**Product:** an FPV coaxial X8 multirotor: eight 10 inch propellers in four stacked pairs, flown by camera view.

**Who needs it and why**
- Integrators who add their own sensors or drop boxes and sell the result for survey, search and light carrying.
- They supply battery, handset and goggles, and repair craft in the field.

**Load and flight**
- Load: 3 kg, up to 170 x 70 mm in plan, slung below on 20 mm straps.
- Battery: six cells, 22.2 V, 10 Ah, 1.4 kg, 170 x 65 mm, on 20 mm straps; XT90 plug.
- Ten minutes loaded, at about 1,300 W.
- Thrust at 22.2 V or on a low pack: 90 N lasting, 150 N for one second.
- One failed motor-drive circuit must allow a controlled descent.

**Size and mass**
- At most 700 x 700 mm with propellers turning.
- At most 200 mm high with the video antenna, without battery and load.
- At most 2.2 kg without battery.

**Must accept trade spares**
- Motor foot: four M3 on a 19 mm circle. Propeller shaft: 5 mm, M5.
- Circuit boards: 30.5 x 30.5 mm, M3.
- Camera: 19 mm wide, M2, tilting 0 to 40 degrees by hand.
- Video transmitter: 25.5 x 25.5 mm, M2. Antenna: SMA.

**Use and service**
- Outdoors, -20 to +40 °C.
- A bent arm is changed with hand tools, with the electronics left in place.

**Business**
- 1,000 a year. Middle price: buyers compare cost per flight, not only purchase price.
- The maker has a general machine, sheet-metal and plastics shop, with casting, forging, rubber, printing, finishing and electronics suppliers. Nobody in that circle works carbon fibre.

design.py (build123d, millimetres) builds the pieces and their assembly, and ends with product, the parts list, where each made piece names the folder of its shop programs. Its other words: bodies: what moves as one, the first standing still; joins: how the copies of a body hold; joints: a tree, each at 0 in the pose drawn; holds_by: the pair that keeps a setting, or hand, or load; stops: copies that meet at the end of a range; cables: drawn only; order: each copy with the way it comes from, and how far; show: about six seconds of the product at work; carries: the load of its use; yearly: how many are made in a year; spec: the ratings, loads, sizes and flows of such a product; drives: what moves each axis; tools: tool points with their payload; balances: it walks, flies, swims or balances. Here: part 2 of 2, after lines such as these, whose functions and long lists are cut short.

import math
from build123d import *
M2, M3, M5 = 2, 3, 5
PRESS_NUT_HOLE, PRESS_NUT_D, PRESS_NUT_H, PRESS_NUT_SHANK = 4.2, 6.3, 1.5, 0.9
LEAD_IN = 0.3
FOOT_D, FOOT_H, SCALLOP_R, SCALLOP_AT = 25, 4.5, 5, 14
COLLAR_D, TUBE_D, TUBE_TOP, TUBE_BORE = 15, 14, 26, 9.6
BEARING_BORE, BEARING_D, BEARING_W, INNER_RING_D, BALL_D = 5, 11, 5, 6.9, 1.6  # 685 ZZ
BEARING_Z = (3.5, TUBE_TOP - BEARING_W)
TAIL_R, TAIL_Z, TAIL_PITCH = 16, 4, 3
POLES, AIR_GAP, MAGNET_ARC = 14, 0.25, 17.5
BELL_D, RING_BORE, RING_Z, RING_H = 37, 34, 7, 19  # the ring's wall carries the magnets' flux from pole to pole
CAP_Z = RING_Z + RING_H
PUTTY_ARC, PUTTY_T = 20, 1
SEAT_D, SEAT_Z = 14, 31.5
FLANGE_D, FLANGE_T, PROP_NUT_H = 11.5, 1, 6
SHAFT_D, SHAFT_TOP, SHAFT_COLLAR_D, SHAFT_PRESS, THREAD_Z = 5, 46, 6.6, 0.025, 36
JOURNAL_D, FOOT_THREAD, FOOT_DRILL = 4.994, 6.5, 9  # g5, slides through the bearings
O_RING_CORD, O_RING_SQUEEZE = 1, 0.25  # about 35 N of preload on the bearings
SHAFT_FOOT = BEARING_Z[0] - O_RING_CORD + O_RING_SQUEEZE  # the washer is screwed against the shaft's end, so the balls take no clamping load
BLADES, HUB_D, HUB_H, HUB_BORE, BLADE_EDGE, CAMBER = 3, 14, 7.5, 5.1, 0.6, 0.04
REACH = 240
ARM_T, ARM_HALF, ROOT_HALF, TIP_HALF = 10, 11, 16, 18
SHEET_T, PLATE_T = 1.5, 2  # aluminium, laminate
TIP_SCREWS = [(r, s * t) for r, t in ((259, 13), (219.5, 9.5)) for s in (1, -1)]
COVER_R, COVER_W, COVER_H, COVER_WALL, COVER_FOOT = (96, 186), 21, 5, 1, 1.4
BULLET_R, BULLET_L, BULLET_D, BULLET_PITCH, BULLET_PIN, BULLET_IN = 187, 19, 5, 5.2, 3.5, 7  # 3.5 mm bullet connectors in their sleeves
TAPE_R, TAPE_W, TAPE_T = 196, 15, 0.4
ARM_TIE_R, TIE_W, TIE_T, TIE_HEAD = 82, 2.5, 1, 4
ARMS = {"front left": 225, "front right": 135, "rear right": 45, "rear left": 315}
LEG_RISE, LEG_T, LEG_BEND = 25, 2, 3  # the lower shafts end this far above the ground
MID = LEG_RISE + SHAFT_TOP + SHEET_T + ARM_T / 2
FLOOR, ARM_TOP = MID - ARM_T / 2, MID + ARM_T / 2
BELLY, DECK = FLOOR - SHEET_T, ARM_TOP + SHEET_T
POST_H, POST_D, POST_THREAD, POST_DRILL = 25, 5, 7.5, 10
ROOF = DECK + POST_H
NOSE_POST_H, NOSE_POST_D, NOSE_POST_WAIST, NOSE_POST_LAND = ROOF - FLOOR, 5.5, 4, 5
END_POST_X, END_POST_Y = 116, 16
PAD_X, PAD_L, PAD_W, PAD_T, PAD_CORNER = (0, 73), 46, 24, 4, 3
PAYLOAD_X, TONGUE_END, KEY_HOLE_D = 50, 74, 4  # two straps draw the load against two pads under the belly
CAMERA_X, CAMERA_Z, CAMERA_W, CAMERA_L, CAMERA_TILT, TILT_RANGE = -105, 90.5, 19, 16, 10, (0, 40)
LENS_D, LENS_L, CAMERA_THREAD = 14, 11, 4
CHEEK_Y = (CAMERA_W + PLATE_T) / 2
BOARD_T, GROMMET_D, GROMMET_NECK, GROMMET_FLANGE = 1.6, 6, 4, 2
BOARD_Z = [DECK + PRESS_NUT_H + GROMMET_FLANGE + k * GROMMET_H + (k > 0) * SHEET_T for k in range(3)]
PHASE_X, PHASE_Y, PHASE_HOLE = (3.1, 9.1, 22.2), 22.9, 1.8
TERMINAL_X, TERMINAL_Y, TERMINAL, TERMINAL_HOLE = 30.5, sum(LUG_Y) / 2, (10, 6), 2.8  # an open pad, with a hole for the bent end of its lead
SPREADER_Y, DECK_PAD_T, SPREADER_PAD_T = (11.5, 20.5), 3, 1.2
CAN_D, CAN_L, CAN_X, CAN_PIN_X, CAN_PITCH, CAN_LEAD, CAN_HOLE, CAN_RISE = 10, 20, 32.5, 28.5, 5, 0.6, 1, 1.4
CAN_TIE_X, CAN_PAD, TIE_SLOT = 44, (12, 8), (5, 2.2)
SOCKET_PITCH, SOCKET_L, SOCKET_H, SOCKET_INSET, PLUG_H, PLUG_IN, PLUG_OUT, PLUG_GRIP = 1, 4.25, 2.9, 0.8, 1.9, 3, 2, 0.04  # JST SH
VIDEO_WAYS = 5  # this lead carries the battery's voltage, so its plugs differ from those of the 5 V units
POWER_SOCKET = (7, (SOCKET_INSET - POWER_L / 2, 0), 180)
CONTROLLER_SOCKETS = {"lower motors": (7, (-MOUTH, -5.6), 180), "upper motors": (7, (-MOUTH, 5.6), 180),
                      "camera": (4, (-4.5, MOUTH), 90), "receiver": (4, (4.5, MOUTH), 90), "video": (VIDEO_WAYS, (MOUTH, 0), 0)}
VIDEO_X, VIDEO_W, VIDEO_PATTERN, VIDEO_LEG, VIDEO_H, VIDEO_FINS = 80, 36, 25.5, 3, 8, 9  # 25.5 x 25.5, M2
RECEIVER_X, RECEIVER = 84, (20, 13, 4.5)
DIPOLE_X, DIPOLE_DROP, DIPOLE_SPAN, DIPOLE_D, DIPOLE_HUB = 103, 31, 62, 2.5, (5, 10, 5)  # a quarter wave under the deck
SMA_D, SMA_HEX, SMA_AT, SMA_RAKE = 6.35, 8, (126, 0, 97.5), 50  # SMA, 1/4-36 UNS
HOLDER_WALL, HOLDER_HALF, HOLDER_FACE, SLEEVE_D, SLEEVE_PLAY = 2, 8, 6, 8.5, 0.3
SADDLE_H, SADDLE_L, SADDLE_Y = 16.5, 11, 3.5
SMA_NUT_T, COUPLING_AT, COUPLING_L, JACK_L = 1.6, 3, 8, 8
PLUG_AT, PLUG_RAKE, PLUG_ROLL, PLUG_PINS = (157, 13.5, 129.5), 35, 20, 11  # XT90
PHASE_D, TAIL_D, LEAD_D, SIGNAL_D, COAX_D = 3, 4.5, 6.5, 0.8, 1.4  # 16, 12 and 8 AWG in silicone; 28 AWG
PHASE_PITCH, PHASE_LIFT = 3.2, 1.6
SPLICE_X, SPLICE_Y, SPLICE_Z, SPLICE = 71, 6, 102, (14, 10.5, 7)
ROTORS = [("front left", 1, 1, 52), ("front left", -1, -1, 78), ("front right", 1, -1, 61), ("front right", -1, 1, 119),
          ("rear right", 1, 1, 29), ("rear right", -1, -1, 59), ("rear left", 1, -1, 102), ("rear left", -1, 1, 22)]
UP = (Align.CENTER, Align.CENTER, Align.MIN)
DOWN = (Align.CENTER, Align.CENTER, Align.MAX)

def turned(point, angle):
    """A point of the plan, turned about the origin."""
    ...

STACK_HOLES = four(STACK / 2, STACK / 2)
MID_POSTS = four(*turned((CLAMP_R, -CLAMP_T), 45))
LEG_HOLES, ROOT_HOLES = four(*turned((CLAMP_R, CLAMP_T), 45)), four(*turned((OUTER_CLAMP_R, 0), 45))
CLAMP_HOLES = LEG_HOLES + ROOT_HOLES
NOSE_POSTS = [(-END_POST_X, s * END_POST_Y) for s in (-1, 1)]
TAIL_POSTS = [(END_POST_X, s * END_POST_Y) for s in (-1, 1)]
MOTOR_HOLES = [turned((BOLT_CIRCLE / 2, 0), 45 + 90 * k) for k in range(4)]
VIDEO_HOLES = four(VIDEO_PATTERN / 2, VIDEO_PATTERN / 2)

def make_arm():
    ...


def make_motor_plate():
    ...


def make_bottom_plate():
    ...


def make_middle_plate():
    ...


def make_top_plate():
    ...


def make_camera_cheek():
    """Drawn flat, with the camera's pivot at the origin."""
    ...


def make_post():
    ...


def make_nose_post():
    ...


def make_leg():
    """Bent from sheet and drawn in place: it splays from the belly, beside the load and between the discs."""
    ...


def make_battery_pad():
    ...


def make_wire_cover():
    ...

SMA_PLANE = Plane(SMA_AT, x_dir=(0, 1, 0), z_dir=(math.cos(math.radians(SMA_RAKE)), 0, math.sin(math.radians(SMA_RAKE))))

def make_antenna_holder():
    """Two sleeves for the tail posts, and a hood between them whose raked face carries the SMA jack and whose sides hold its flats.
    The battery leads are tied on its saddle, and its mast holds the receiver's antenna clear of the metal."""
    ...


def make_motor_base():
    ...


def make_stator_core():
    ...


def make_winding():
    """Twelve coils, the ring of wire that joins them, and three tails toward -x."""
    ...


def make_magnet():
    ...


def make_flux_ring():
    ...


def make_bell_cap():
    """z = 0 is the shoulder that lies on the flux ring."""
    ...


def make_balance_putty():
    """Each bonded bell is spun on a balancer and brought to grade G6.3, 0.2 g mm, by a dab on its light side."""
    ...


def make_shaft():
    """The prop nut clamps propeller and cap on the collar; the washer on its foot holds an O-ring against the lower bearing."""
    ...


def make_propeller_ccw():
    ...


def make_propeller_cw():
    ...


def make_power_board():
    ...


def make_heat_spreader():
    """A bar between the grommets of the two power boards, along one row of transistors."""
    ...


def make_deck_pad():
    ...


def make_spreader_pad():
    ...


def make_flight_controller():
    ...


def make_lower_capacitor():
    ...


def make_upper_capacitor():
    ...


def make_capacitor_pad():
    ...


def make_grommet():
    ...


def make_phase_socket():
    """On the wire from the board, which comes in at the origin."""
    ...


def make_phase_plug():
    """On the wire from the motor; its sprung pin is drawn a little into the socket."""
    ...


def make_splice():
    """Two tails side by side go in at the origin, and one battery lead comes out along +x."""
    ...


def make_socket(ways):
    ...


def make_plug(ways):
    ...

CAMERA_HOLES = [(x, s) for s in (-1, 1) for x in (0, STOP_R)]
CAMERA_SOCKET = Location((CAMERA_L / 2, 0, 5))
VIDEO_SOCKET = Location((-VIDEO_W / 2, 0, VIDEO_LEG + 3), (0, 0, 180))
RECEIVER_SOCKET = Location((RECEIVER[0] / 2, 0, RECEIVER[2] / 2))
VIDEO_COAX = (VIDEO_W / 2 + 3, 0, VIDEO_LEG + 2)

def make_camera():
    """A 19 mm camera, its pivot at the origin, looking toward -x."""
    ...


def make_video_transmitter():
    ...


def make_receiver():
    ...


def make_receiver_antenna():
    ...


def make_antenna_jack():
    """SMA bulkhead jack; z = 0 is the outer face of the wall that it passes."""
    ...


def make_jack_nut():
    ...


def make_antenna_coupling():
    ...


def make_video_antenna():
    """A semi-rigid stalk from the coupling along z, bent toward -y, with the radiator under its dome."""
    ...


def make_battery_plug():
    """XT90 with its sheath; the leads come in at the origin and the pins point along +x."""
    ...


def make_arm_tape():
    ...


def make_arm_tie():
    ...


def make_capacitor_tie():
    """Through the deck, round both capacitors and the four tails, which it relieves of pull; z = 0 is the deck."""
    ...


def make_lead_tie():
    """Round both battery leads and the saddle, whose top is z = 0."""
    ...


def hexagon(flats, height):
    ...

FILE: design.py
def make_cap_screw(d, length):
    head, key = {M2: (3.8, 1.5), M3: (5.5, 2.5)}[d]
    with BuildPart() as screw:
        Cylinder(head / 2, d, align=UP)
        chamfer(screw.edges().sort_by(Axis.Z)[-1], d / 12)
        Cylinder(d / 2, length, align=DOWN)
        chamfer(screw.edges().sort_by(Axis.Z)[0], d / 8)
        with BuildSketch(Plane.XY.offset(d)):
            RegularPolygon(key / 2, 6, major_radius=False)
        extrude(amount=-0.55 * d, mode=Mode.SUBTRACT)
    return screw.part


def make_button_screw(length):
    head, height, key = 5.7, 1.65, 2
    with BuildPart() as screw:
        with BuildSketch(Plane.XZ):
            with BuildLine():
                Polyline((1.3, height), (0, height), (0, -length), (1.15, -length), (M3 / 2, 0.35 - length), (M3 / 2, 0), (head / 2, 0), (head / 2, 0.25))
                RadiusArc((head / 2, 0.25), (1.3, height), -3)
            make_face()
        revolve(axis=Axis.Z)
        with BuildSketch(Plane.XY.offset(height)):
            RegularPolygon(key / 2, 6, major_radius=False)
        extrude(amount=-1, mode=Mode.SUBTRACT)
    return screw.part


def make_lock_nut(d):
    flats, body, height = {M3: (5.5, 2.4, 4), M5: (8, 4.5, PROP_NUT_H)}[d]
    with BuildPart() as nut:
        add(hexagon(flats, body))
        Cylinder(0.47 * flats, height, align=UP)
        fillet(nut.edges().sort_by(Axis.Z)[-1], 0.07 * flats)
        Cylinder(d / 2, height, align=UP, mode=Mode.SUBTRACT)
    return nut.part


def make_prop_nut():
    """At 1.5 N m its flange presses the hub with 25 MPa at most, and the seat's teeth take the torque."""
    with BuildPart() as nut:
        add(make_lock_nut(M5))
        with BuildSketch(Plane.XZ):
            Polygon((M5 / 2, 0), (FLANGE_D / 2, 0), (FLANGE_D / 2, FLANGE_T), (M5 / 2, 2 * FLANGE_T), align=None)
        revolve(axis=Axis.Z)
    return nut.part


def make_o_ring():
    with BuildPart() as ring:
        Torus((BEARING_BORE + O_RING_CORD) / 2, O_RING_CORD / 2)
    return ring.part


def make_press_nut():
    with BuildPart() as nut:
        Cylinder(PRESS_NUT_D / 2, PRESS_NUT_H, align=UP)
        Cylinder(PRESS_NUT_HOLE / 2, PRESS_NUT_SHANK, align=DOWN)
        Cylinder(M3 / 2, 4 * PRESS_NUT_H, mode=Mode.SUBTRACT)
    return nut.part


WASHER_T = {M2: 0.3, M3: 0.5}


def make_washer(d):
    with BuildPart() as washer:
        Cylinder(d + 0.5, WASHER_T[d], align=UP)
        Cylinder(d / 2 + 0.1, WASHER_T[d], align=UP, mode=Mode.SUBTRACT)
    return washer.part


def make_bearing_inner():
    with BuildPart() as ring:
        Cylinder(INNER_RING_D / 2, BEARING_W, align=UP)
        Cylinder(BEARING_BORE / 2, BEARING_W, align=UP, mode=Mode.SUBTRACT)
        with Locations((0, 0, BEARING_W / 2)):
            Torus((BEARING_BORE + BEARING_D) / 4, BALL_D / 2 + 0.05, mode=Mode.SUBTRACT)
    return ring.part


def make_bearing_outer():
    """With its shields and balls as one."""
    with BuildPart() as ring:
        Cylinder(BEARING_D / 2, BEARING_W, align=UP)
        Cylinder(TUBE_BORE / 2 - 0.1, BEARING_W, align=UP, mode=Mode.SUBTRACT)
        with Locations((0, 0, LEAD_IN)):
            Cylinder(TUBE_BORE / 2, BEARING_W - 2 * LEAD_IN, align=UP)
        Cylinder(INNER_RING_D / 2 + 0.05, BEARING_W, align=UP, mode=Mode.SUBTRACT)
        with Locations((0, 0, BEARING_W / 2)):
            Torus((BEARING_BORE + BEARING_D) / 4, BALL_D / 2)
    return ring.part


# ================================================================ places
FLIP = Rot(180, 0, 0)
ON_ARM = [Pos(0, 0, MID) * Rot(0, 0, heading) for heading in ARMS.values()]
ON_FACE = [Pos(0, 0, MID) * Rot(0, 0, ARMS[arm]) * (Rot() if level > 0 else FLIP) * Pos(0, 0, ARM_T / 2) for arm, level, _, _ in ROTORS]
MOTORS = [face * Pos(REACH, 0, SHEET_T) for face in ON_FACE]
BULLETS = [face * Pos(BULLET_R, k * BULLET_PITCH, BULLET_D / 2) for face in ON_FACE for k in (-1, 0, 1)]
# All eight propellers stand the same way up and blow downward.
PROPS = [Pos((motor * Pos(0, 0, SEAT_Z + HUB_H / 2)).position) * Rot(0, 0, parked) * Pos(0, 0, -HUB_H / 2) for motor, (_, _, _, parked) in zip(MOTORS, ROTORS)]
CAMERA = Pos(CAMERA_X, 0, CAMERA_Z) * Rot(0, CAMERA_TILT, 0)
CAMERA_SIDES = [CAMERA * Pos(x, s * (CAMERA_W / 2 + PLATE_T), 0) * Rot(-s * 90, 0, 0) for x, s in CAMERA_HOLES]
VIDEO, RADIO, SMA = Pos(VIDEO_X, 0, DECK), Pos(RECEIVER_X, 0, ARM_TOP - RECEIVER[2]) * Rot(0, 0, 180), SMA_PLANE.location
DIPOLE_Z, LEAD_TIE_X, SPREADER_Z = ARM_TOP - DIPOLE_DROP, END_POST_X - SADDLE_L + 3, BOARD_Z[0] + BOARD_T + GROMMET_FLANGE
ROWS = [Rot(0, 0, 180), Rot()]
BATTERY_PLUG = Pos(PLUG_AT) * Rot(0, -PLUG_RAKE, 0) * Rot(PLUG_ROLL, 0, 0)


def socket_place(board, socket):
    _, (x, y), facing = socket
    return Pos(x, y, BOARD_Z[board] + BOARD_T + SOCKET_H / 2) * Rot(0, 0, facing)


ON_CONTROLLER = {name: socket_place(2, socket) for name, socket in CONTROLLER_SOCKETS.items()}
MOTOR_SOCKETS = [socket_place(0, POWER_SOCKET), socket_place(1, POWER_SOCKET), ON_CONTROLLER["lower motors"], ON_CONTROLLER["upper motors"]]
UNIT_SOCKETS = [ON_CONTROLLER[name] for name in ("camera", "receiver", "video")]
UNIT_ENDS = [CAMERA * CAMERA_SOCKET, RADIO * RECEIVER_SOCKET, VIDEO * VIDEO_SOCKET]

if __name__ == "__main__":
    arm, motor_plate, cheek, post, nose_post = make_arm(), make_motor_plate(), make_camera_cheek(), make_post(), make_nose_post()
    pad, cover, tape, tie, leg = make_battery_pad(), make_wire_cover(), make_arm_tape(), make_arm_tie(), make_leg()
    base, core, winding, magnet, ring = make_motor_base(), make_stator_core(), make_winding(), make_magnet(), make_flux_ring()
    cap, shaft, inner, outer = make_bell_cap(), make_shaft(), make_bearing_inner(), make_bearing_outer()
    ccw, cw, power_board, grommet, putty = make_propeller_ccw(), make_propeller_cw(), make_power_board(), make_grommet(), make_balance_putty()
    spreader, deck_pad, spreader_pad, splice = make_heat_spreader(), make_deck_pad(), make_spreader_pad(), make_splice()
    socket7, plug7, socket4, plug4, phase_socket, phase_plug = make_socket(7), make_plug(7), make_socket(4), make_plug(4), make_phase_socket(), make_phase_plug()
    socket5, plug5 = make_socket(VIDEO_WAYS), make_plug(VIDEO_WAYS)
    m2x5, m2x6, m3x38 = make_cap_screw(M2, 5), make_cap_screw(M2, 6), make_cap_screw(M3, 38)
    m3x6, m3x8, m3x16, m3x18 = make_button_screw(6), make_button_screw(8), make_button_screw(16), make_button_screw(18)
    nut3, prop_nut, press_nut, washer2, washer3, o_ring = make_lock_nut(M3), make_prop_nut(), make_press_nut(), make_washer(M2), make_washer(M3), make_o_ring()
    assembly = Compound(children=[
        Pos(0, 0, ARM_TOP) * make_middle_plate(),  # Middle plate-1
        Pos(0, 0, BELLY) * make_bottom_plate(),  # Bottom plate-1
        Pos(0, 0, ROOF) * make_top_plate(),  # Top plate-1
        *[at * Pos(0, 0, -ARM_T / 2) * arm for at in ON_ARM],  # Arm
        *[Pos(x, y, DECK) * press_nut for x, y in STACK_HOLES + CLAMP_HOLES],  # Press nut
        *[Pos(x, y, BELLY) * FLIP * washer3 for x, y in STACK_HOLES],  # Stack washer
        *[Pos(x, y, BELLY - WASHER_T[M3]) * FLIP * m3x38 for x, y in STACK_HOLES],  # Stack screw, thread lock
        *[Pos(x, y, BELLY) * FLIP * m3x16 for x, y in ROOT_HOLES],  # Root screw, thread lock
        *[Rot(0, 0, angle) * leg for angle in (0, 180)],  # Leg
        *[Pos(x, y, BELLY - LEG_T) * FLIP * m3x18 for x, y in LEG_HOLES],  # Leg screw, thread lock
        *[Pos(x, y, BELLY) * FLIP * m3x18 for x, y in MID_POSTS],  # Post screw, thread lock
        *[Pos(x, y, DECK) * post for x, y in MID_POSTS + TAIL_POSTS],  # Post
        *[Pos(x, y, FLOOR) * nose_post for x, y in NOSE_POSTS],  # Nose post
        *[Pos(x, y, BELLY) * FLIP * m3x8 for x, y in NOSE_POSTS],  # Plate screw, thread lock
        *[Pos(x, y, ARM_TOP) * FLIP * m3x8 for x, y in TAIL_POSTS],  # Plate screw, thread lock
        *[Pos(x, y, ROOF + PLATE_T) * m3x8 for x, y in MID_POSTS + TAIL_POSTS + NOSE_POSTS],  # Plate screw, thread lock
        *[Pos(x, 0, ROOF + PLATE_T) * pad for x in PAD_X],  # Battery pad
        *[Pos(s * PAYLOAD_X, 0, BELLY - PAD_T) * pad for s in (-1, 1)],  # Payload pad
        *[at * Pos(0, 0, -SHEET_T) * motor_plate for at in MOTORS],  # Motor plate
        *[at * Pos(r - REACH, t, 0) * m3x6 for at in MOTORS for r, t in TIP_SCREWS],  # Tip screw, thread lock
        *[at * Pos(x, y, -SHEET_T) * FLIP * m3x6 for at in MOTORS for x, y in MOTOR_HOLES],  # Motor screw, thread lock
        *[at * base for at in MOTORS],  # Motor base
        *[at * core for at in MOTORS],  # Motor stator
        *[at * winding for at in MOTORS],  # Motor winding
        *[at * Pos(0, 0, z) * outer for at in MOTORS for z in BEARING_Z],  # Bearing outer ring
        *[at * Pos(0, 0, z) * inner for at in MOTORS for z in BEARING_Z],  # Bearing inner ring
        *[at * shaft for at in MOTORS],  # Motor shaft
        *[at * Pos(0, 0, CAP_Z) * cap for at in MOTORS],  # Bell cap
        *[at * Pos(0, 0, RING_Z) * ring for at in MOTORS],  # Rotor flux ring
        *[at * Rot(0, 0, 360 * k / POLES) * magnet for at in MOTORS for k in range(POLES)],  # Rotor magnet
        *[at * Pos(0, 0, CAP_Z) * Rot(0, 0, -PUTTY_ARC / 2) * putty for at in MOTORS],  # Balance putty
        *[at * Pos(0, 0, (SHAFT_FOOT + BEARING_Z[0]) / 2) * o_ring for at in MOTORS],  # Preload O-ring
        *[at * Pos(0, 0, SHAFT_FOOT) * FLIP * washer3 for at in MOTORS],  # Shaft washer
        *[at * Pos(0, 0, SHAFT_FOOT - WASHER_T[M3]) * FLIP * m3x6 for at in MOTORS],  # Shaft screw, thread lock
        *[at * ccw for at, rotor in zip(PROPS, ROTORS) if rotor[2] > 0],  # Propeller CCW
        *[at * cw for at, rotor in zip(PROPS, ROTORS) if rotor[2] < 0],  # Propeller CW
        *[at * Pos(0, 0, SEAT_Z + HUB_H) * prop_nut for at in MOTORS],  # Prop nut
        *[at * Pos(COVER_R[0], 0, 0) * cover for at in ON_FACE],  # Wire cover
        *[at * phase_socket for at in BULLETS],  # Phase socket
        *[at * phase_plug for at in BULLETS],  # Phase plug
        *[at * Pos(TAPE_R, 0, 0) * tape for at in ON_ARM],  # Arm tape
        *[at * Pos(ARM_TIE_R, 0, 0) * Rot(0, 0, 180 * (k % 2)) * tie for k, at in enumerate(ON_ARM)],  # Arm tie
        *[Pos(0, 0, z) * power_board for z in BOARD_Z[:2]],  # Power board
        Pos(0, 0, BOARD_Z[2]) * make_flight_controller(),  # Flight controller-1
        *[Pos(x, y, z - GROMMET_FLANGE) * grommet for z in BOARD_Z for x, y in STACK_HOLES],  # Grommet
        *[Pos(x, y, BOARD_Z[2] + BOARD_T + GROMMET_FLANGE) * nut3 for x, y in STACK_HOLES],  # Stack nut
        *[Pos(0, 0, DECK) * row * deck_pad for row in ROWS],  # Deck thermal pad
        *[Pos(0, 0, SPREADER_Z) * row * spreader for row in ROWS],  # Heat spreader
        *[Pos(0, 0, SPREADER_Z + z) * row * spreader_pad for row in ROWS for z in (-SPREADER_PAD_T, SHEET_T)],  # Spreader thermal pad
        Pos(CAN_PIN_X, 0, BOARD_Z[0] + BOARD_T) * make_lower_capacitor(),  # Lower capacitor-1
        Pos(CAN_PIN_X, 0, BOARD_Z[1] + BOARD_T) * make_upper_capacitor(),  # Upper capacitor-1
        Pos(CAN_TIE_X - 2, 0, DECK) * make_capacitor_pad(),  # Capacitor pad-1
        Pos(CAN_TIE_X, 0, DECK) * make_capacitor_tie(),  # Capacitor tie-1
        Pos(SPLICE_X, -SPLICE_Y, SPLICE_Z) * splice,  # Plus splice-1
        Pos(SPLICE_X, SPLICE_Y, SPLICE_Z) * splice,  # Minus splice-1
        *[at * socket7 for at in MOTOR_SOCKETS],  # Socket 7 way
        *[at * plug7 for at in MOTOR_SOCKETS],  # Plug 7 way
        *[at * socket4 for at in UNIT_SOCKETS[:2]],  # Socket 4 way
        *[at * plug4 for at in UNIT_SOCKETS[:2] + UNIT_ENDS[:2]],  # Plug 4 way
        UNIT_SOCKETS[2] * socket5,  # Socket 5 way-1
        *[at * plug5 for at in (UNIT_SOCKETS[2], UNIT_ENDS[2])],  # Plug 5 way
        *[Pos(CAMERA_X, y + PLATE_T / 2, CAMERA_Z) * Rot(90, 0, 0) * cheek for y in (-CHEEK_Y, CHEEK_Y)],  # Camera cheek
        CAMERA * make_camera(),  # Camera-1
        *[at * washer2 for at in CAMERA_SIDES],  # Camera washer
        *[at * Pos(0, 0, WASHER_T[M2]) * m2x6 for at in CAMERA_SIDES],  # Camera screw, nylon patch
        VIDEO * make_video_transmitter(),  # Video transmitter-1
        *[VIDEO * Pos(x, y, -SHEET_T) * FLIP * m2x5 for x, y in VIDEO_HOLES],  # Transmitter screw, thread lock
        RADIO * make_receiver(),  # Receiver-1
        Pos(DIPOLE_X, 0, DIPOLE_Z - DIPOLE_HUB[2] / 2) * make_receiver_antenna(),  # Receiver antenna-1
        Pos(END_POST_X, 0, DECK) * make_antenna_holder(),  # Antenna holder-1
        SMA * make_antenna_jack(),  # Antenna jack-1
        SMA * make_jack_nut(),  # Jack nut-1
        SMA * Pos(0, 0, COUPLING_AT) * make_antenna_coupling(),  # Antenna coupling-1
        SMA * Pos(0, 0, COUPLING_AT + COUPLING_L) * make_video_antenna(),  # Video antenna-1
        BATTERY_PLUG * make_battery_plug(),  # Battery plug-1
        Pos(LEAD_TIE_X, SADDLE_Y, DECK + SADDLE_H) * make_lead_tie(),  # Lead tie-1
    ])


# ================================================================ product
LAMINATE, SHEET, STRONG = "phenolic laminate", "aluminium 6061-T6", "aluminium 7075-T6"
DARK, FRAME, ANODISED, BLACK, BLACK_STEEL = "#2b2c28 plastic", "#2b2c28 anodised aluminium", "#161616 anodised aluminium", "#151515 plastic", "blackened steel"
SPLICE_NAME = "crimped parallel splice, two 12 AWG to one 8 AWG, in an adhesive heat-shrink sleeve"
STATOR = "wound stator 3115 of a brushless motor, 12 slots, 900 rpm/V, 22.2 V 60 A"
ANTENNA, JACK = "video antenna 5.8 GHz, circular polarised, SMA", "SMA bulkhead jack with nut and pigtail"


def made(folder, material, finish, **more):
    return {"folder": folder, "material": material, "finish": finish, **more}


def bought(name, material, finish, grams, **more):
    return {"bought": name, "material": material, "finish": finish, "grams": grams, **more}


def thread(male, d, pitch, start, end):
    return {"male": male, "d": d, "pitch": pitch, "from": list(start), "to": list(end)}


def post_threads(height):
    return [thread(False, M3, 0.5, (0, 0, 0), (0, 0, POST_THREAD)), thread(False, M3, 0.5, (0, 0, height), (0, 0, height - POST_THREAD))]


SMA_PITCH = 25.4 / 36
PIECES = {
    "Middle plate": made("middle_plate", SHEET, FRAME),
    "Bottom plate": made("bottom_plate", SHEET, FRAME),
    "Top plate": made("top_plate", LAMINATE, DARK),
    "Arm": made("arm", STRONG, FRAME, threads=[thread(False, M3, 0.5, (r, t, 0), (r, t, ARM_T)) for r, t in TIP_SCREWS]),
    "Motor plate": made("motor_plate", SHEET, FRAME),
    "Leg": made("leg", "aluminium 5052-H32", FRAME),
    "Camera cheek": made("camera_cheek", LAMINATE, DARK),
    "Post": bought("round standoff M3 x 25, 5 across, tapped at both ends", "aluminium", ANODISED, 1.1, threads=post_threads(POST_H)),
    "Nose post": made("nose_post", "aluminium 6061-T6", ANODISED, threads=post_threads(NOSE_POST_H)),
    "Battery pad": made("battery_pad", "rubber EPDM", "black rubber"),
    "Payload pad": made("battery_pad", "rubber EPDM", "black rubber"),
    "Wire cover": made("wire_cover", "PC", BLACK),
    "Antenna holder": made("antenna_holder", "PA12", BLACK),
    "Motor base": made("motor_base", "aluminium 7075-T6", ANODISED, threads=[thread(False, M3, 0.5, (x, y, 0), (x, y, FOOT_H)) for x, y in MOTOR_HOLES]),
    "Bell cap": made("bell_cap", "aluminium 7075-T6", ANODISED),
    "Rotor flux ring": made("flux_ring", "mild steel S235", "black paint"),
    "Motor shaft": made("motor_shaft", "stainless steel 420", "stainless steel", threads=[
        thread(True, M5, 0.8, (0, 0, SHAFT_TOP), (0, 0, THREAD_Z)), thread(False, M3, 0.5, (0, 0, SHAFT_FOOT), (0, 0, SHAFT_FOOT + FOOT_THREAD))]),
    "Propeller CCW": made("propeller_ccw", "PA6-GF30", BLACK),
    "Propeller CW": made("propeller_cw", "PA6-GF30", BLACK),
    # The cage is open to the weather: the boards are varnished, all but sockets, wire pads, button and barometer, and wire joints are touched up
    "Power board": made("power_board", "FR4", BLACK),
    "Flight controller": made("flight_controller", "FR4", BLACK),
    "Heat spreader": made("heat_spreader", SHEET, ANODISED),
    # Gap filler of 6 W/(m K), squeezed by a seventh between the transistors and the metal
    "Deck thermal pad": made("deck_pad", "silicone", "#4a4a4a rubber"),
    "Spreader thermal pad": made("spreader_pad", "silicone", "#4a4a4a rubber"),
    "Motor stator": bought(STATOR, "electrical steel", "steel", 38),
    "Motor winding": bought(STATOR, "copper", "#a8401c copper", 24),
    "Rotor magnet": bought("arc magnet N52SH, 15 x 5 x 1.2", "neodymium", "nickel", 0.7),
    "Bearing outer ring": {"bought": "BEARING 685"},
    "Bearing inner ring": {"bought": "BEARING 685"},
    "Preload O-ring": {"bought": "ORING 5x1"},
    "Balance putty": bought("epoxy balancing compound, one dab", "epoxy", "#2050b0 plastic", 0.02),
    "Press nut": {"bought": "CLINCH M3"},
    "Stack screw, thread lock": bought("socket cap screw M3 x 38, threaded to the head, class 12.9", "steel", BLACK_STEEL, 2.1,
                                       threads=[thread(True, M3, 0.5, (0, 0, -38), (0, 0, 0))]),
    "Root screw, thread lock": {"bought": "ISO7380 M3x16", "finish": BLACK_STEEL},
    "Leg screw, thread lock": {"bought": "ISO7380 M3x18", "finish": BLACK_STEEL},
    "Post screw, thread lock": {"bought": "ISO7380 M3x18", "finish": BLACK_STEEL},
    "Tip screw, thread lock": {"bought": "ISO7380 M3x6", "finish": BLACK_STEEL},
    "Plate screw, thread lock": {"bought": "ISO7380 M3x8", "finish": BLACK_STEEL},
    "Motor screw, thread lock": {"bought": "ISO7380 M3x6", "finish": BLACK_STEEL},
    "Shaft screw, thread lock": {"bought": "ISO7380 M3x6", "finish": BLACK_STEEL},
    "Camera screw, nylon patch": {"bought": "ISO4762 M2x6", "finish": BLACK_STEEL},
    "Transmitter screw, thread lock": {"bought": "ISO4762 M2x5", "finish": BLACK_STEEL},
    "Stack nut": {"bought": "ISO10511 M3"},
    "Prop nut": bought("flanged lock nut M5, low, with nylon insert", "aluminium", ANODISED, 0.8, threads=[thread(False, M5, 0.8, (0, 0, 0), (0, 0, PROP_NUT_H))]),
    "Stack washer": {"bought": "ISO7089 M3"},
    "Shaft washer": {"bought": "ISO7089 M3"},
    "Camera washer": {"bought": "ISO7089 M2"},
    "Grommet": bought("soft-mount grommet for M3, 4 mm hole", "silicone", "black rubber", 0.1),
    "Arm tape": bought("self-adhesive cloth harness tape 15 mm", "fabric", BLACK, 0.3, flexible=True),
    "Arm tie": bought("cable tie 2.5 x 100", "PA6", BLACK, 0.2, flexible=True),
    "Lead tie": bought("cable tie 2.5 x 100", "PA6", BLACK, 0.2, flexible=True),
    "Lower capacitor": bought("electrolytic capacitor 1000 uF 35 V, low ESR, 10 x 20, leads formed short", "aluminium", BLACK, 2.8),
    "Upper capacitor": bought("electrolytic capacitor 1000 uF 35 V, low ESR, 10 x 20, leads formed long", "aluminium", BLACK, 2.8),
    "Capacitor pad": bought("self-adhesive rubber bumper 12 x 8 x 1.5", "rubber", "black rubber", 0.2),
    "Capacitor tie": bought("cable tie 2.5 x 100", "PA6", BLACK, 0.2, flexible=True),
    "Phase socket": bought("bullet connector 3.5 mm, 60 A, socket, in a heat-shrink sleeve", "brass", BLACK, 0.7),
    "Phase plug": bought("bullet connector 3.5 mm, 60 A, plug, in a heat-shrink sleeve", "brass", BLACK, 0.5),
    "Plus splice": bought(SPLICE_NAME, "copper", "#d81414 plastic", 2.5),
    "Minus splice": bought(SPLICE_NAME, "copper", BLACK, 2.5),
    "Socket 7 way": bought("JST SH socket SM07B-SRSS-TB", "PA6", "#e8e2d0 plastic", 0.15),
    "Plug 7 way": bought("JST SH plug SHR-07V-S", "PA6", "white plastic", 0.1),
    "Socket 4 way": bought("JST SH socket SM04B-SRSS-TB", "PA6", "#e8e2d0 plastic", 0.1),
    "Plug 4 way": bought("JST SH plug SHR-04V-S", "PA6", "white plastic", 0.06),
    "Socket 5 way": bought("JST SH socket SM05B-SRSS-TB", "PA6", "#e8e2d0 plastic", 0.12),
    "Plug 5 way": bought("JST SH plug SHR-05V-S", "PA6", "white plastic", 0.07),
    "Camera": bought("analogue FPV camera 19 x 19, 2.1 mm lens, 5 V 0.6 W", "ABS", BLACK, 9,
                     threads=[thread(False, M2, 0.4, (x, s * CAMERA_W / 2, 0), (x, s * (CAMERA_W / 2 - CAMERA_THREAD), 0)) for x, s in CAMERA_HOLES]),
    "Video transmitter": bought("video transmitter 5.8 GHz, 3 W output, 7 to 36 V, with heat sink", "aluminium", "#55564f anodised aluminium", 22,
                                threads=[thread(False, M2, 0.4, (x, y, 0), (x, y, 5)) for x, y in VIDEO_HOLES]),
    "Receiver": bought("radio control receiver in heat-shrink sleeve, 5 V 0.3 W", "PET", BLACK, 2),
    "Receiver antenna": bought("T dipole antenna 2.4 GHz", "PVC", BLACK, 1.5),
    "Antenna jack": bought(JACK, "brass", "gold", 3.5, threads=[thread(True, SMA_D, SMA_PITCH, (0, 0, JACK_L), (0, 0, -HOLDER_WALL))]),
    "Jack nut": bought("SMA panel nut 1/4-36", "brass", "gold", 0.3, threads=[thread(False, SMA_D, SMA_PITCH, (0, 0, 0), (0, 0, SMA_NUT_T))]),
    "Antenna coupling": bought(ANTENNA, "brass", "gold", 2.4, threads=[thread(False, SMA_D, SMA_PITCH, (0, 0, 0), (0, 0, JACK_L - COUPLING_AT))]),
    "Video antenna": bought(ANTENNA, "ABS", BLACK, 12),
    # hangs on the two battery leads
    "Battery plug": bought("XT90 battery plug with sheath, 90 A lasting, 120 A for 10 s", "PA6", "#f2600c plastic", 9),
}


def copies(name, count, first=1):
    return [f"{name}-{first + k}" for k in range(count)]


def share(name, count, index):
    """The copies of a piece that belong to one motor, arm or board, counted from 0."""
    return copies(name, count, index * count + 1)


ROTOR_NAMES = [f"{arm} {'upper' if level > 0 else 'lower'} rotor" for arm, level, _, _ in ROTORS]
PROP_NAMES = [f"Propeller {'CCW' if sense > 0 else 'CW'}-{sum(r[2] == sense for r in ROTORS[:k + 1])}" for k, (_, _, sense, _) in enumerate(ROTORS)]
BOARDS = ["Power board-1", "Power board-2", "Flight controller-1"]
SOCKET_BOARDS = list(zip(copies("Socket 7 way", 4) + copies("Socket 4 way", 2) + ["Socket 5 way-1"], BOARDS + 4 * BOARDS[2:]))
PLUG_SEATS = list(zip(copies("Plug 7 way", 4) + copies("Plug 4 way", 2) + ["Plug 5 way-1"] + copies("Plug 4 way", 2, 3) + ["Plug 5 way-2"],
                      [s for s, _ in SOCKET_BOARDS] + ["Camera-1", "Receiver-1", "Video transmitter-1"]))
CAPACITORS = ["Lower capacitor-1", "Upper capacitor-1"]


def rotor_copies(k):
    single = ("Motor shaft", "Bell cap", "Rotor flux ring", "Balance putty", "Preload O-ring", "Shaft washer", "Shaft screw, thread lock", "Prop nut")
    return [f"{name}-{k + 1}" for name in single] + share("Rotor magnet", POLES, k) + share("Bearing inner ring", 2, k) + [PROP_NAMES[k]]

def motor_joins(k):
    n = k + 1
    return [[f"Motor stator-{n}", f"Motor base-{n}", "glue"], [f"Bell cap-{n}", f"Motor shaft-{n}", "press"], [f"Rotor flux ring-{n}", f"Bell cap-{n}", "glue"],
            *[[ring, f"Motor base-{n}", "glue"] for ring in share("Bearing outer ring", 2, k)], [f"Balance putty-{n}", f"Bell cap-{n}", "glue"],
            *[[plug, socket, "press"] for plug, socket in zip(share("Phase plug", 3, k), share("Phase socket", 3, k))],
            *[[f"Arm tape-{k // 2 + 1}", socket, "glue"] for socket in share("Phase socket", 3, k)],
            *[[piece, f"Rotor flux ring-{n}", "glue"] for piece in share("Rotor magnet", POLES, k)], [f"Wire cover-{n}", f"Arm-{k // 2 + 1}", "glue"]]


# ---------------------------------------------------------------- order of assembly
ABOVE, BELOW = (0, 0, 1), (0, 0, -1)


def put(names, way, travel):
    return {"put": [names] if isinstance(names, str) else names, "from": list(way), "travel": travel}


def heading(place, way=(1, 0, 0)):
    return tuple(round(v, 4) for v in (place * Pos(way)).position - place.position)


def motor_steps(k):
    n, out, foot = k + 1, (0, 0, ROTORS[k][1]), (0, 0, -ROTORS[k][1])
    lower, upper = zip(share("Bearing outer ring", 2, k), share("Bearing inner ring", 2, k))
    bell = [{"put": [f"Motor shaft-{n}"]}, put(f"Bell cap-{n}", out, 25), put(f"Rotor flux ring-{n}", foot, 25), put(share("Rotor magnet", POLES, k), foot, 22),
            {"put": [f"Balance putty-{n}"], "path": [heading(MOTORS[k], (-2, 0, 0)), [25 * v for v in foot]]}]
    motor = [{"put": [f"Motor base-{n}"]}, put(list(lower), foot, 10), put(list(upper), out, 7),
             put([f"Motor stator-{n}", f"Motor winding-{n}"], out, 25), put(f"@bell {n}", out, 27),
             put(f"Preload O-ring-{n}", foot, 5), put(f"Shaft washer-{n}", foot, 5), put(f"Shaft screw, thread lock-{n}", foot, 11),
             put(f"Motor plate-{n}", foot, 5), put(share("Motor screw, thread lock", 4, k), foot, 8)]
    return [{"group": f"bell {n}", "steps": bell}, {"group": f"motor {n}", "steps": motor}, put(f"@motor {n}", out, 10),
            put(share("Tip screw, thread lock", 4, k), out, 8)]


def bullet_steps(k):
    n, face = k + 1, k // 3
    mated = [{"put": [f"Phase socket-{n}"]}, put(f"Phase plug-{n}", heading(ON_FACE[face]), BULLET_IN + 1)]
    return [{"group": f"bullet {n}", "steps": mated}, put(f"@bullet {n}", (0, 0, ROTORS[face][1]), 6)]


def spreader_steps(k):
    lower, upper = share("Spreader thermal pad", 2, k)
    return [{"group": f"spreader {k + 1}", "steps": [{"put": [f"Heat spreader-{k + 1}"]}, put(lower, BELOW, 3), put(upper, ABOVE, 3)]},
            put(f"@spreader {k + 1}", ABOVE, 20)]


def board_steps(k):
    parts = [socket for socket, board in SOCKET_BOARDS if board == BOARDS[k]] + CAPACITORS[k:k + 1]
    steps = [{"put": [BOARDS[k]]}, put(parts, ABOVE, 8), put(share("Grommet", 4, k), ABOVE, 6)]
    return [{"group": f"board {k + 1}", "steps": steps}, put(f"@board {k + 1}", ABOVE, 25)]


AFT_UP, FORE_DOWN = heading(SMA, (0, 0, 1)), heading(SMA, (0, 0, -1))
ORDER = [
    {"put": ["Middle plate-1"]}, put(copies("Press nut", 12), ABOVE, 4), put(copies("Arm", 4), BELOW, 12), put("Bottom plate-1", BELOW, 10),
    put(copies("Leg", 2), BELOW, 10), put(copies("Root screw, thread lock", 4) + copies("Leg screw, thread lock", 4), BELOW, 20),
    put(copies("Stack washer", 4), BELOW, 3), put(copies("Stack screw, thread lock", 4), BELOW, 40),
    *[step for k in range(len(ROTORS)) for step in motor_steps(k)],
    # Each power board gets its phase wires and tails on the bench, from above; in the craft it unplugs from its motors and lifts off.
    put([*copies("Deck thermal pad", 2), "Capacitor pad-1"], ABOVE, 26), *board_steps(0), *spreader_steps(0), *spreader_steps(1), *board_steps(1),
    {"put": ["Capacitor tie-1"], "in_place": "tied"}, *[step for k in range(len(BULLETS)) for step in bullet_steps(k)],
    put(copies("Wire cover", 8)[::2], ABOVE, 8), put(copies("Wire cover", 8)[1::2], BELOW, 8),
    {"put": copies("Arm tape", 4), "in_place": "wound"}, {"put": copies("Arm tie", 4), "in_place": "tied"},
    *board_steps(2), put(copies("Stack nut", 4), ABOVE, 6),
    put(copies("Post", 2, 5) + copies("Nose post", 2), ABOVE, 8), put(copies("Plate screw, thread lock", 4), BELOW, 10),
    {"group": "tail", "steps": [{"put": ["Antenna holder-1"]}, {"put": ["Antenna jack-1"], "path": [[11 * v for v in FORE_DOWN], [0, 0, -55]]},
                                put("Jack nut-1", AFT_UP, 10)]},
    put("@tail", ABOVE, 65), put("Video transmitter-1", ABOVE, 30), put(copies("Transmitter screw, thread lock", 4), BELOW, 20),
    put("Receiver-1", BELOW, 15), put(["Plus splice-1", "Minus splice-1"], ABOVE, 10),
    {"group": "camera", "steps": [{"put": ["Camera-1"]}, *[
        put(share(name, count, k), (0, s, 0), 7) for k, s in enumerate((-1, 1))
        for name, count in (("Camera cheek", 1), ("Camera washer", 2), ("Camera screw, nylon patch", 2))]]},
    put("@camera", ABOVE, 40),
    *[{"put": [plug], "path": [[-13, 0, 0], [0, 30, 0]]} if seat == "Receiver-1" else put(plug, heading(at), 5)
      for (plug, seat), at in zip(PLUG_SEATS, MOTOR_SOCKETS + UNIT_SOCKETS + UNIT_ENDS)],
    put(copies("Post screw, thread lock", 4), BELOW, 20), put(copies("Post", 4), ABOVE, 8),
    put("Receiver antenna-1", BELOW, 8), put(["Antenna coupling-1", "Video antenna-1"], AFT_UP, 8),
    put("Battery plug-1", heading(BATTERY_PLUG), 10), {"put": ["Lead tie-1"], "in_place": "tied"},
    put("Top plate-1", ABOVE, 10), put(copies("Plate screw, thread lock", 8, 5), ABOVE, 10),
    put(copies("Battery pad", 2), ABOVE, 5), put(copies("Payload pad", 2), BELOW, 5),
    *[put(name, (0, 0, rotor[1]), 16) for k, rotor in enumerate(ROTORS) for name in (PROP_NAMES[k], f"Prop nut-{k + 1}")],
]


# ---------------------------------------------------------------- cables
INSULATION = {"black": "#141414", "red": "#d81414", "white": "#e8e8e8", "yellow": "#e0b818"}


def cable(d, colour, points, leaves, arrives, end_body="frame"):
    """A run through the points; at each it heads along the circle through its neighbours."""
    spots = [Vector(*p) for p in points]
    ways = [Vector(*leaves), *[(b - a) / (b - a).length ** 2 + (c - b) / (c - b).length ** 2 for a, b, c in zip(spots, spots[1:], spots[2:])], Vector(*arrives)]
    bodies = ["frame"] * (len(spots) - 1) + [end_body]
    return {"d": d, "finish": f"{INSULATION[colour]} plastic",
            "through": [[body, [round(v, 2) for v in p], [round(v, 3) for v in w.normalized()]] for body, p, w in zip(bodies, spots, ways)]}


# From the arm tie to the pads, for the three phases: r, t toward the craft's side, z
UPPER_ROUTES = [[(64, 8.5, 87.5), (41, 13.5, 95.5)], [(62.5, 2.5, 88.5), (44, 9, 95.5)], [(62.5, -2.5, 89), (47, 2.5, 96.5)]]
LOWER_ROUTES = [[(70.5, 7.5, 69.5), (61, 20, 73), (50.5, 28, 84.5), (32, 23, 90)], [(68, 4.5, 70), (59.5, 16.5, 71.5), (50, 24, 81), (37, 19, 89.5)],
                [(67, 1, 69), (57.5, 13.5, 69.5), (49.5, 20, 78), (42, 15, 87.5)]]


def phase_wires(arm, level, phase):
    """From the winding to its plug, and from the socket to the pad."""
    sx, sy = (math.copysign(1, v) for v in turned((1, 0), ARMS[arm]))
    at = lambda r, t, z: (sx * turned((r, t), 45)[0], sy * turned((r, t), 45)[1], z)
    on_arm = lambda r, pitch, lift: (r, (1 - phase) * pitch, MID + level * (ARM_T / 2 + lift))
    pad = (sx * PHASE_X[phase], sy * PHASE_Y, BOARD_Z[level > 0] + BOARD_T + PHASE_D / 2)
    lead = [on_arm(REACH - TAIL_R, TAIL_PITCH, SHEET_T + TAIL_Z), on_arm(BULLET_R + BULLET_L, BULLET_PITCH, BULLET_D / 2)]
    wire = [on_arm(BULLET_R, BULLET_PITCH, BULLET_D / 2 - 0.1), on_arm(COVER_R[1] - 20, BULLET_PITCH, PHASE_LIFT + 0.2), on_arm(COVER_R[0], PHASE_PITCH, PHASE_LIFT + 0.2),
            on_arm(ARM_TIE_R + TIE_W, PHASE_PITCH, PHASE_LIFT), on_arm(ARM_TIE_R - TIE_W / 2, PHASE_PITCH, PHASE_LIFT), *(UPPER_ROUTES if level > 0 else LOWER_ROUTES)[phase]]
    return [cable(PHASE_D, "black", [at(*p) for p in lead], at(-1, 0, 0), at(-1, 0, 0)),
            cable(PHASE_D, "black", [at(*p) for p in wire] + [pad], at(-1, 0, 0), (-0.2 * sx, -sy, 0))]


TAIL_ROUTES = [[(CAN_TIE_X, 7.4, 92.3), (57, 5, 98)], [(CAN_TIE_X, 7.4, 98.8), (58, 8.5, 101)]]


def battery_tail(board, side, colour):
    """From a board's pad along the capacitors to the splice; side -1 is plus, on the left."""
    points = [(TERMINAL_X, TERMINAL_Y, BOARD_Z[board] + BOARD_T + TAIL_D / 2), *TAIL_ROUTES[board], (SPLICE_X, SPLICE_Y + (board - 0.5) * (TAIL_D + 0.2), SPLICE_Z)]
    return cable(TAIL_D, colour, [(x, side * y, z) for x, y, z in points], (1, -0.15 * side, 0), (1, 0, 0))


LEAD_ROUTES = {-1: [(120.5, 2.5, 110), (134, 4.5, 117.5)], 1: [(117, 8, 104.5), (138, 16, 113.5)]}


def battery_lead(side, colour):
    """From the splice over the saddle, up through the top plate's notch and 3 mm past the antenna's coupling to the plug."""
    points = [(SPLICE_X + SPLICE[0], side * SPLICE_Y, SPLICE_Z), (LEAD_TIE_X, SADDLE_Y + side * (LEAD_D / 2 + 0.1), DECK + SADDLE_H + LEAD_D / 2 + 0.6 - 0.2 * side),
              *LEAD_ROUTES[side], tuple((BATTERY_PLUG * Pos(0, side * PLUG_PINS / 2, 0)).position)]
    return cable(LEAD_D, colour, points, (1, 0, 0), heading(BATTERY_PLUG))


def plug_end(socket, y=0):
    return tuple((socket * Pos(PLUG_OUT, y, 0)).position)


def motor_harness(board):
    """Battery plus and minus, four motor signals and the current signal, side by side."""
    start, end = MOTOR_SOCKETS[2 + board], MOTOR_SOCKETS[board]
    (_, y0, z0), (x1, y1, z1) = plug_end(start), plug_end(end)
    bow = (z0 - z1) / 2 + 1
    loop = [(x1 - 0.5, 0.8 * y0, z0 + 1.5), (x1 - 0.5 - bow, 0.4 * y0, (z0 + z1) / 2 + 0.8)]
    return [cable(SIGNAL_D, colour, [plug_end(start, y), *[(p[0], p[1] - y, p[2]) for p in loop], plug_end(end, y)], (-1, 0, 0), (1, 0, 0))
            for colour, y in zip(("red", "black", "white", "red", "white", "red", "yellow"), [(k - 3) * SOCKET_PITCH for k in range(7)])]


def unit_harness(k, between, end_body="frame", ways=4):
    """Plus, minus and two signals, side by side; a fifth core is a second minus."""
    start, end = UNIT_SOCKETS[k], UNIT_ENDS[k]
    spots = [Vector(p) for p in (plug_end(start), *between, plug_end(end))]
    left = [Vector(0, 0, 1).cross((b - a).normalized() + (c - b).normalized()).normalized() for a, b, c in zip(spots, spots[1:], spots[2:])]
    return [cable(SIGNAL_D, colour, [plug_end(start, y), *[tuple(p + way * y) for p, way in zip(spots[1:], left)], plug_end(end, -y)],
                  heading(start), heading(end, (-1, 0, 0)), end_body)
            for colour, y in zip(("red", "black", "yellow", "black", "black"), [(core - (ways - 1) / 2) * SOCKET_PITCH for core in range(ways)])]


# Rails
#   Battery, 22.2 V (25.2 V full), 45 to 60 A in hover: XT90 plug, two 8 AWG leads, a splice in each, and two 12 AWG tails to each power board.
#     Every motor controller reads its board's shunts and holds the board to 45 A lasting and 60 A for 10 s: the plug's 90 and 120 A.
#     The limit counts heat (I2t): in place of those 10 s a board may draw BURST_AMPS for 1.5 s, which warms the plug less.
#     The four pairs lift 100 N lasting, 120 N for 10 s and 183 N in a burst. The peak torque speeds a rotor up: 60 A at half duty draws 30 A.
#     As on such craft, this rail has no fuse and the pack is not part of the product.
#     A board loses 7 W in hover and 14 W at 45 A; spreaders and pads lead that into the deck and the arms, which lie in the propellers' wash.
#   Phases, 28 A lasting and 60 A peak: three 16 AWG wires, each with a bullet connector, from power board 1 to each lower motor, and from 2 to each upper one.
#     They lie on the aluminium arm. At 60 A the copper warms by 7 K a second, and its silicone bears 200 C.
#     The four controllers of power board 1 are set to the reverse phase order, so each lower motor turns against the one above it.
#   Gate supply 10 V 0.3 A and logic 3.3 V: made on each power board.
#   Battery, 0.7 A: from a slow 1 A fuse on each power board through its 7-way harness and a diode to the flight controller,
#     and on through a fast 1 A fuse to the video transmitter, which can so fail alone.
#   5 V 0.6 A and 3.3 V: made on the flight controller, for its own chips, the camera and the receiver; USB feeds them through a diode, and nothing else.
# Signals: eight motor outputs and two current signals in the 7-way harnesses; the camera's video and the receiver's serial line in the 4-way ones;
#   video and a serial line to the transmitter in the 5-way one.
# The motors have no brakes or encoders. The pilot disarms by radio, and pulling the plug cuts all drives.
# The flight controller counts the charge drawn and warns in the goggles when a fifth is left.
CABLES = [
    *[wire for arm, level, _, _ in ROTORS for phase in range(3) for wire in phase_wires(arm, level, phase)],
    *[run for side, colour in ((-1, "red"), (1, "black")) for run in (battery_lead(side, colour), battery_tail(0, side, colour), battery_tail(1, side, colour))],
    *motor_harness(0), *motor_harness(1),
    *unit_harness(0, [(-12, 28, 104), (-34, 28, 104), (-60, 12, 96), (-77, 2, 91)], "camera"),
    *unit_harness(1, [(12, 28, 104), (36, 28, 104), (54, 24, 93), (55, 10, 87), (58, 3, 80.5)]),
    *unit_harness(2, [(27, 3, 105), (36, 11, 105.5), (51.5, 15, 107), (55, 14.5, 94.5), (54, 11, 93.5)], ways=VIDEO_WAYS),
    cable(COAX_D, "black", [tuple((VIDEO * Pos(VIDEO_COAX)).position), tuple((SMA * Pos(0, 0, -HOLDER_WALL - 7)).position)], (1, 0, 0), AFT_UP),
    cable(COAX_D, "black", [tuple((RADIO * Pos(-RECEIVER[0] / 2, 0, RECEIVER[2] / 2)).position), (DIPOLE_X - 0.5, 0, FLOOR - 3), (DIPOLE_X - 0.5, 0, DIPOLE_Z + DIPOLE_HUB[2] / 2)],
          (1, 0, 0), BELOW),
]


def spin(turns):
    return {name: 360 * turns for name in ROTOR_NAMES}


product = {
    "name": "Coaxial X8 FPV multirotor drone",
    "yearly": 1000,
    "pieces": PIECES,
    "bodies": {"frame": ["Middle plate-1"], **{name: rotor_copies(k) for k, name in enumerate(ROTOR_NAMES)},
               "camera": ["Camera-1", "Plug 4 way-3", *copies("Camera screw, nylon patch", 4), *copies("Camera washer", 4)]},
    "joins": [*[join for k in range(len(ROTORS)) for join in motor_joins(k)],
              *[[nut, "Middle plate-1", "press"] for nut in copies("Press nut", 12)],
              *[[f"{name}-{n}", f"Arm-{n}", how] for name, how in (("Arm tape", "glue"), ("Arm tie", "tie")) for n in range(1, 5)],
              # Pads, receiver and wire covers are held by double-sided tape
              *[[pad, plate, "glue"] for name, plate in (("Battery pad", "Top plate-1"), ("Payload pad", "Bottom plate-1"), ("Deck thermal pad", "Middle plate-1"))
                for pad in copies(name, 2)],
              *[[pad, f"Heat spreader-{k + 1}", "glue"] for k in range(2) for pad in share("Spreader thermal pad", 2, k)],
              ["Receiver-1", "Middle plate-1", "glue"], ["Capacitor pad-1", "Middle plate-1", "glue"], ["Receiver antenna-1", "Antenna holder-1", "snap"],
              ["Capacitor tie-1", "Upper capacitor-1", "tie"], ["Lead tie-1", "Antenna holder-1", "tie"],
              *[[part, board, "solder"] for part, board in SOCKET_BOARDS + list(zip(CAPACITORS, BOARDS))],
              # The plugs hold by friction and pull out by hand
              *[[plug, seat, "press"] for plug, seat in PLUG_SEATS]],
    "joints": [*[{"name": name, "type": "hinge", "on": "frame", "moves": name, "at": list(at.position), "axis": [0, 0, rotor[2]]}
                 for name, at, rotor in zip(ROTOR_NAMES, MOTORS, ROTORS)],
               # The four camera screws clamp both cheeks on the camera's sides.
               {"name": "camera tilt", "type": "hinge", "on": "frame", "moves": "camera", "at": [CAMERA_X, 0, CAMERA_Z], "axis": [0, 1, 0],
                "range": [angle - CAMERA_TILT for angle in TILT_RANGE], "holds_by": ["Camera cheek-1", "Camera-1"]}],
    "stops": [{"joint": "camera tilt", "at": angle - CAMERA_TILT, "between": ["Camera screw, nylon patch-2", "Camera cheek-1"]} for angle in TILT_RANGE],
    # 0.0106 N m an ampere: 0.64 N m at 60 A. A propeller takes 0.13 N m in hover, and 0.54 N m for 32 N of thrust at 14,000 rpm.
    "drives": [{"joint": name, "by": [f"Motor stator-{k + 1}", f"Rotor flux ring-{k + 1}"], "rated": 0.3, "peak": 0.64, "speed": 84000, "brake": False}
               for k, name in enumerate(ROTOR_NAMES)],
    # About 6.35 kg at take-off: the craft, a 1.4 kg pack strapped on the upper pads, and 3 kg strapped under the lower ones; the straps are not part of it.
    "tools": [{"on": "Bottom plate-1", "at": [0, 0, BELLY - PAD_T], "payload_kg": 3}],
    "carries": [{"on": copies("Battery pad", 2), "newtons": 14}],
    "balances": True,
    "cables": CABLES,
    "order": ORDER,
    "show": [{"move": {"camera tilt": 25}, "seconds": 1}, {"move": spin(1), "seconds": 1.5}, {"move": spin(7), "seconds": 3, "steady": True},
             {"move": {**spin(8), "camera tilt": 0}, "seconds": 1}],
    "spec": {"grams": 1950, "volts": 22.2, "watts": 1300, "run_hours": 0.17, "use": "outdoor", "celsius": [-20, 40], "rpm": 14000},
}
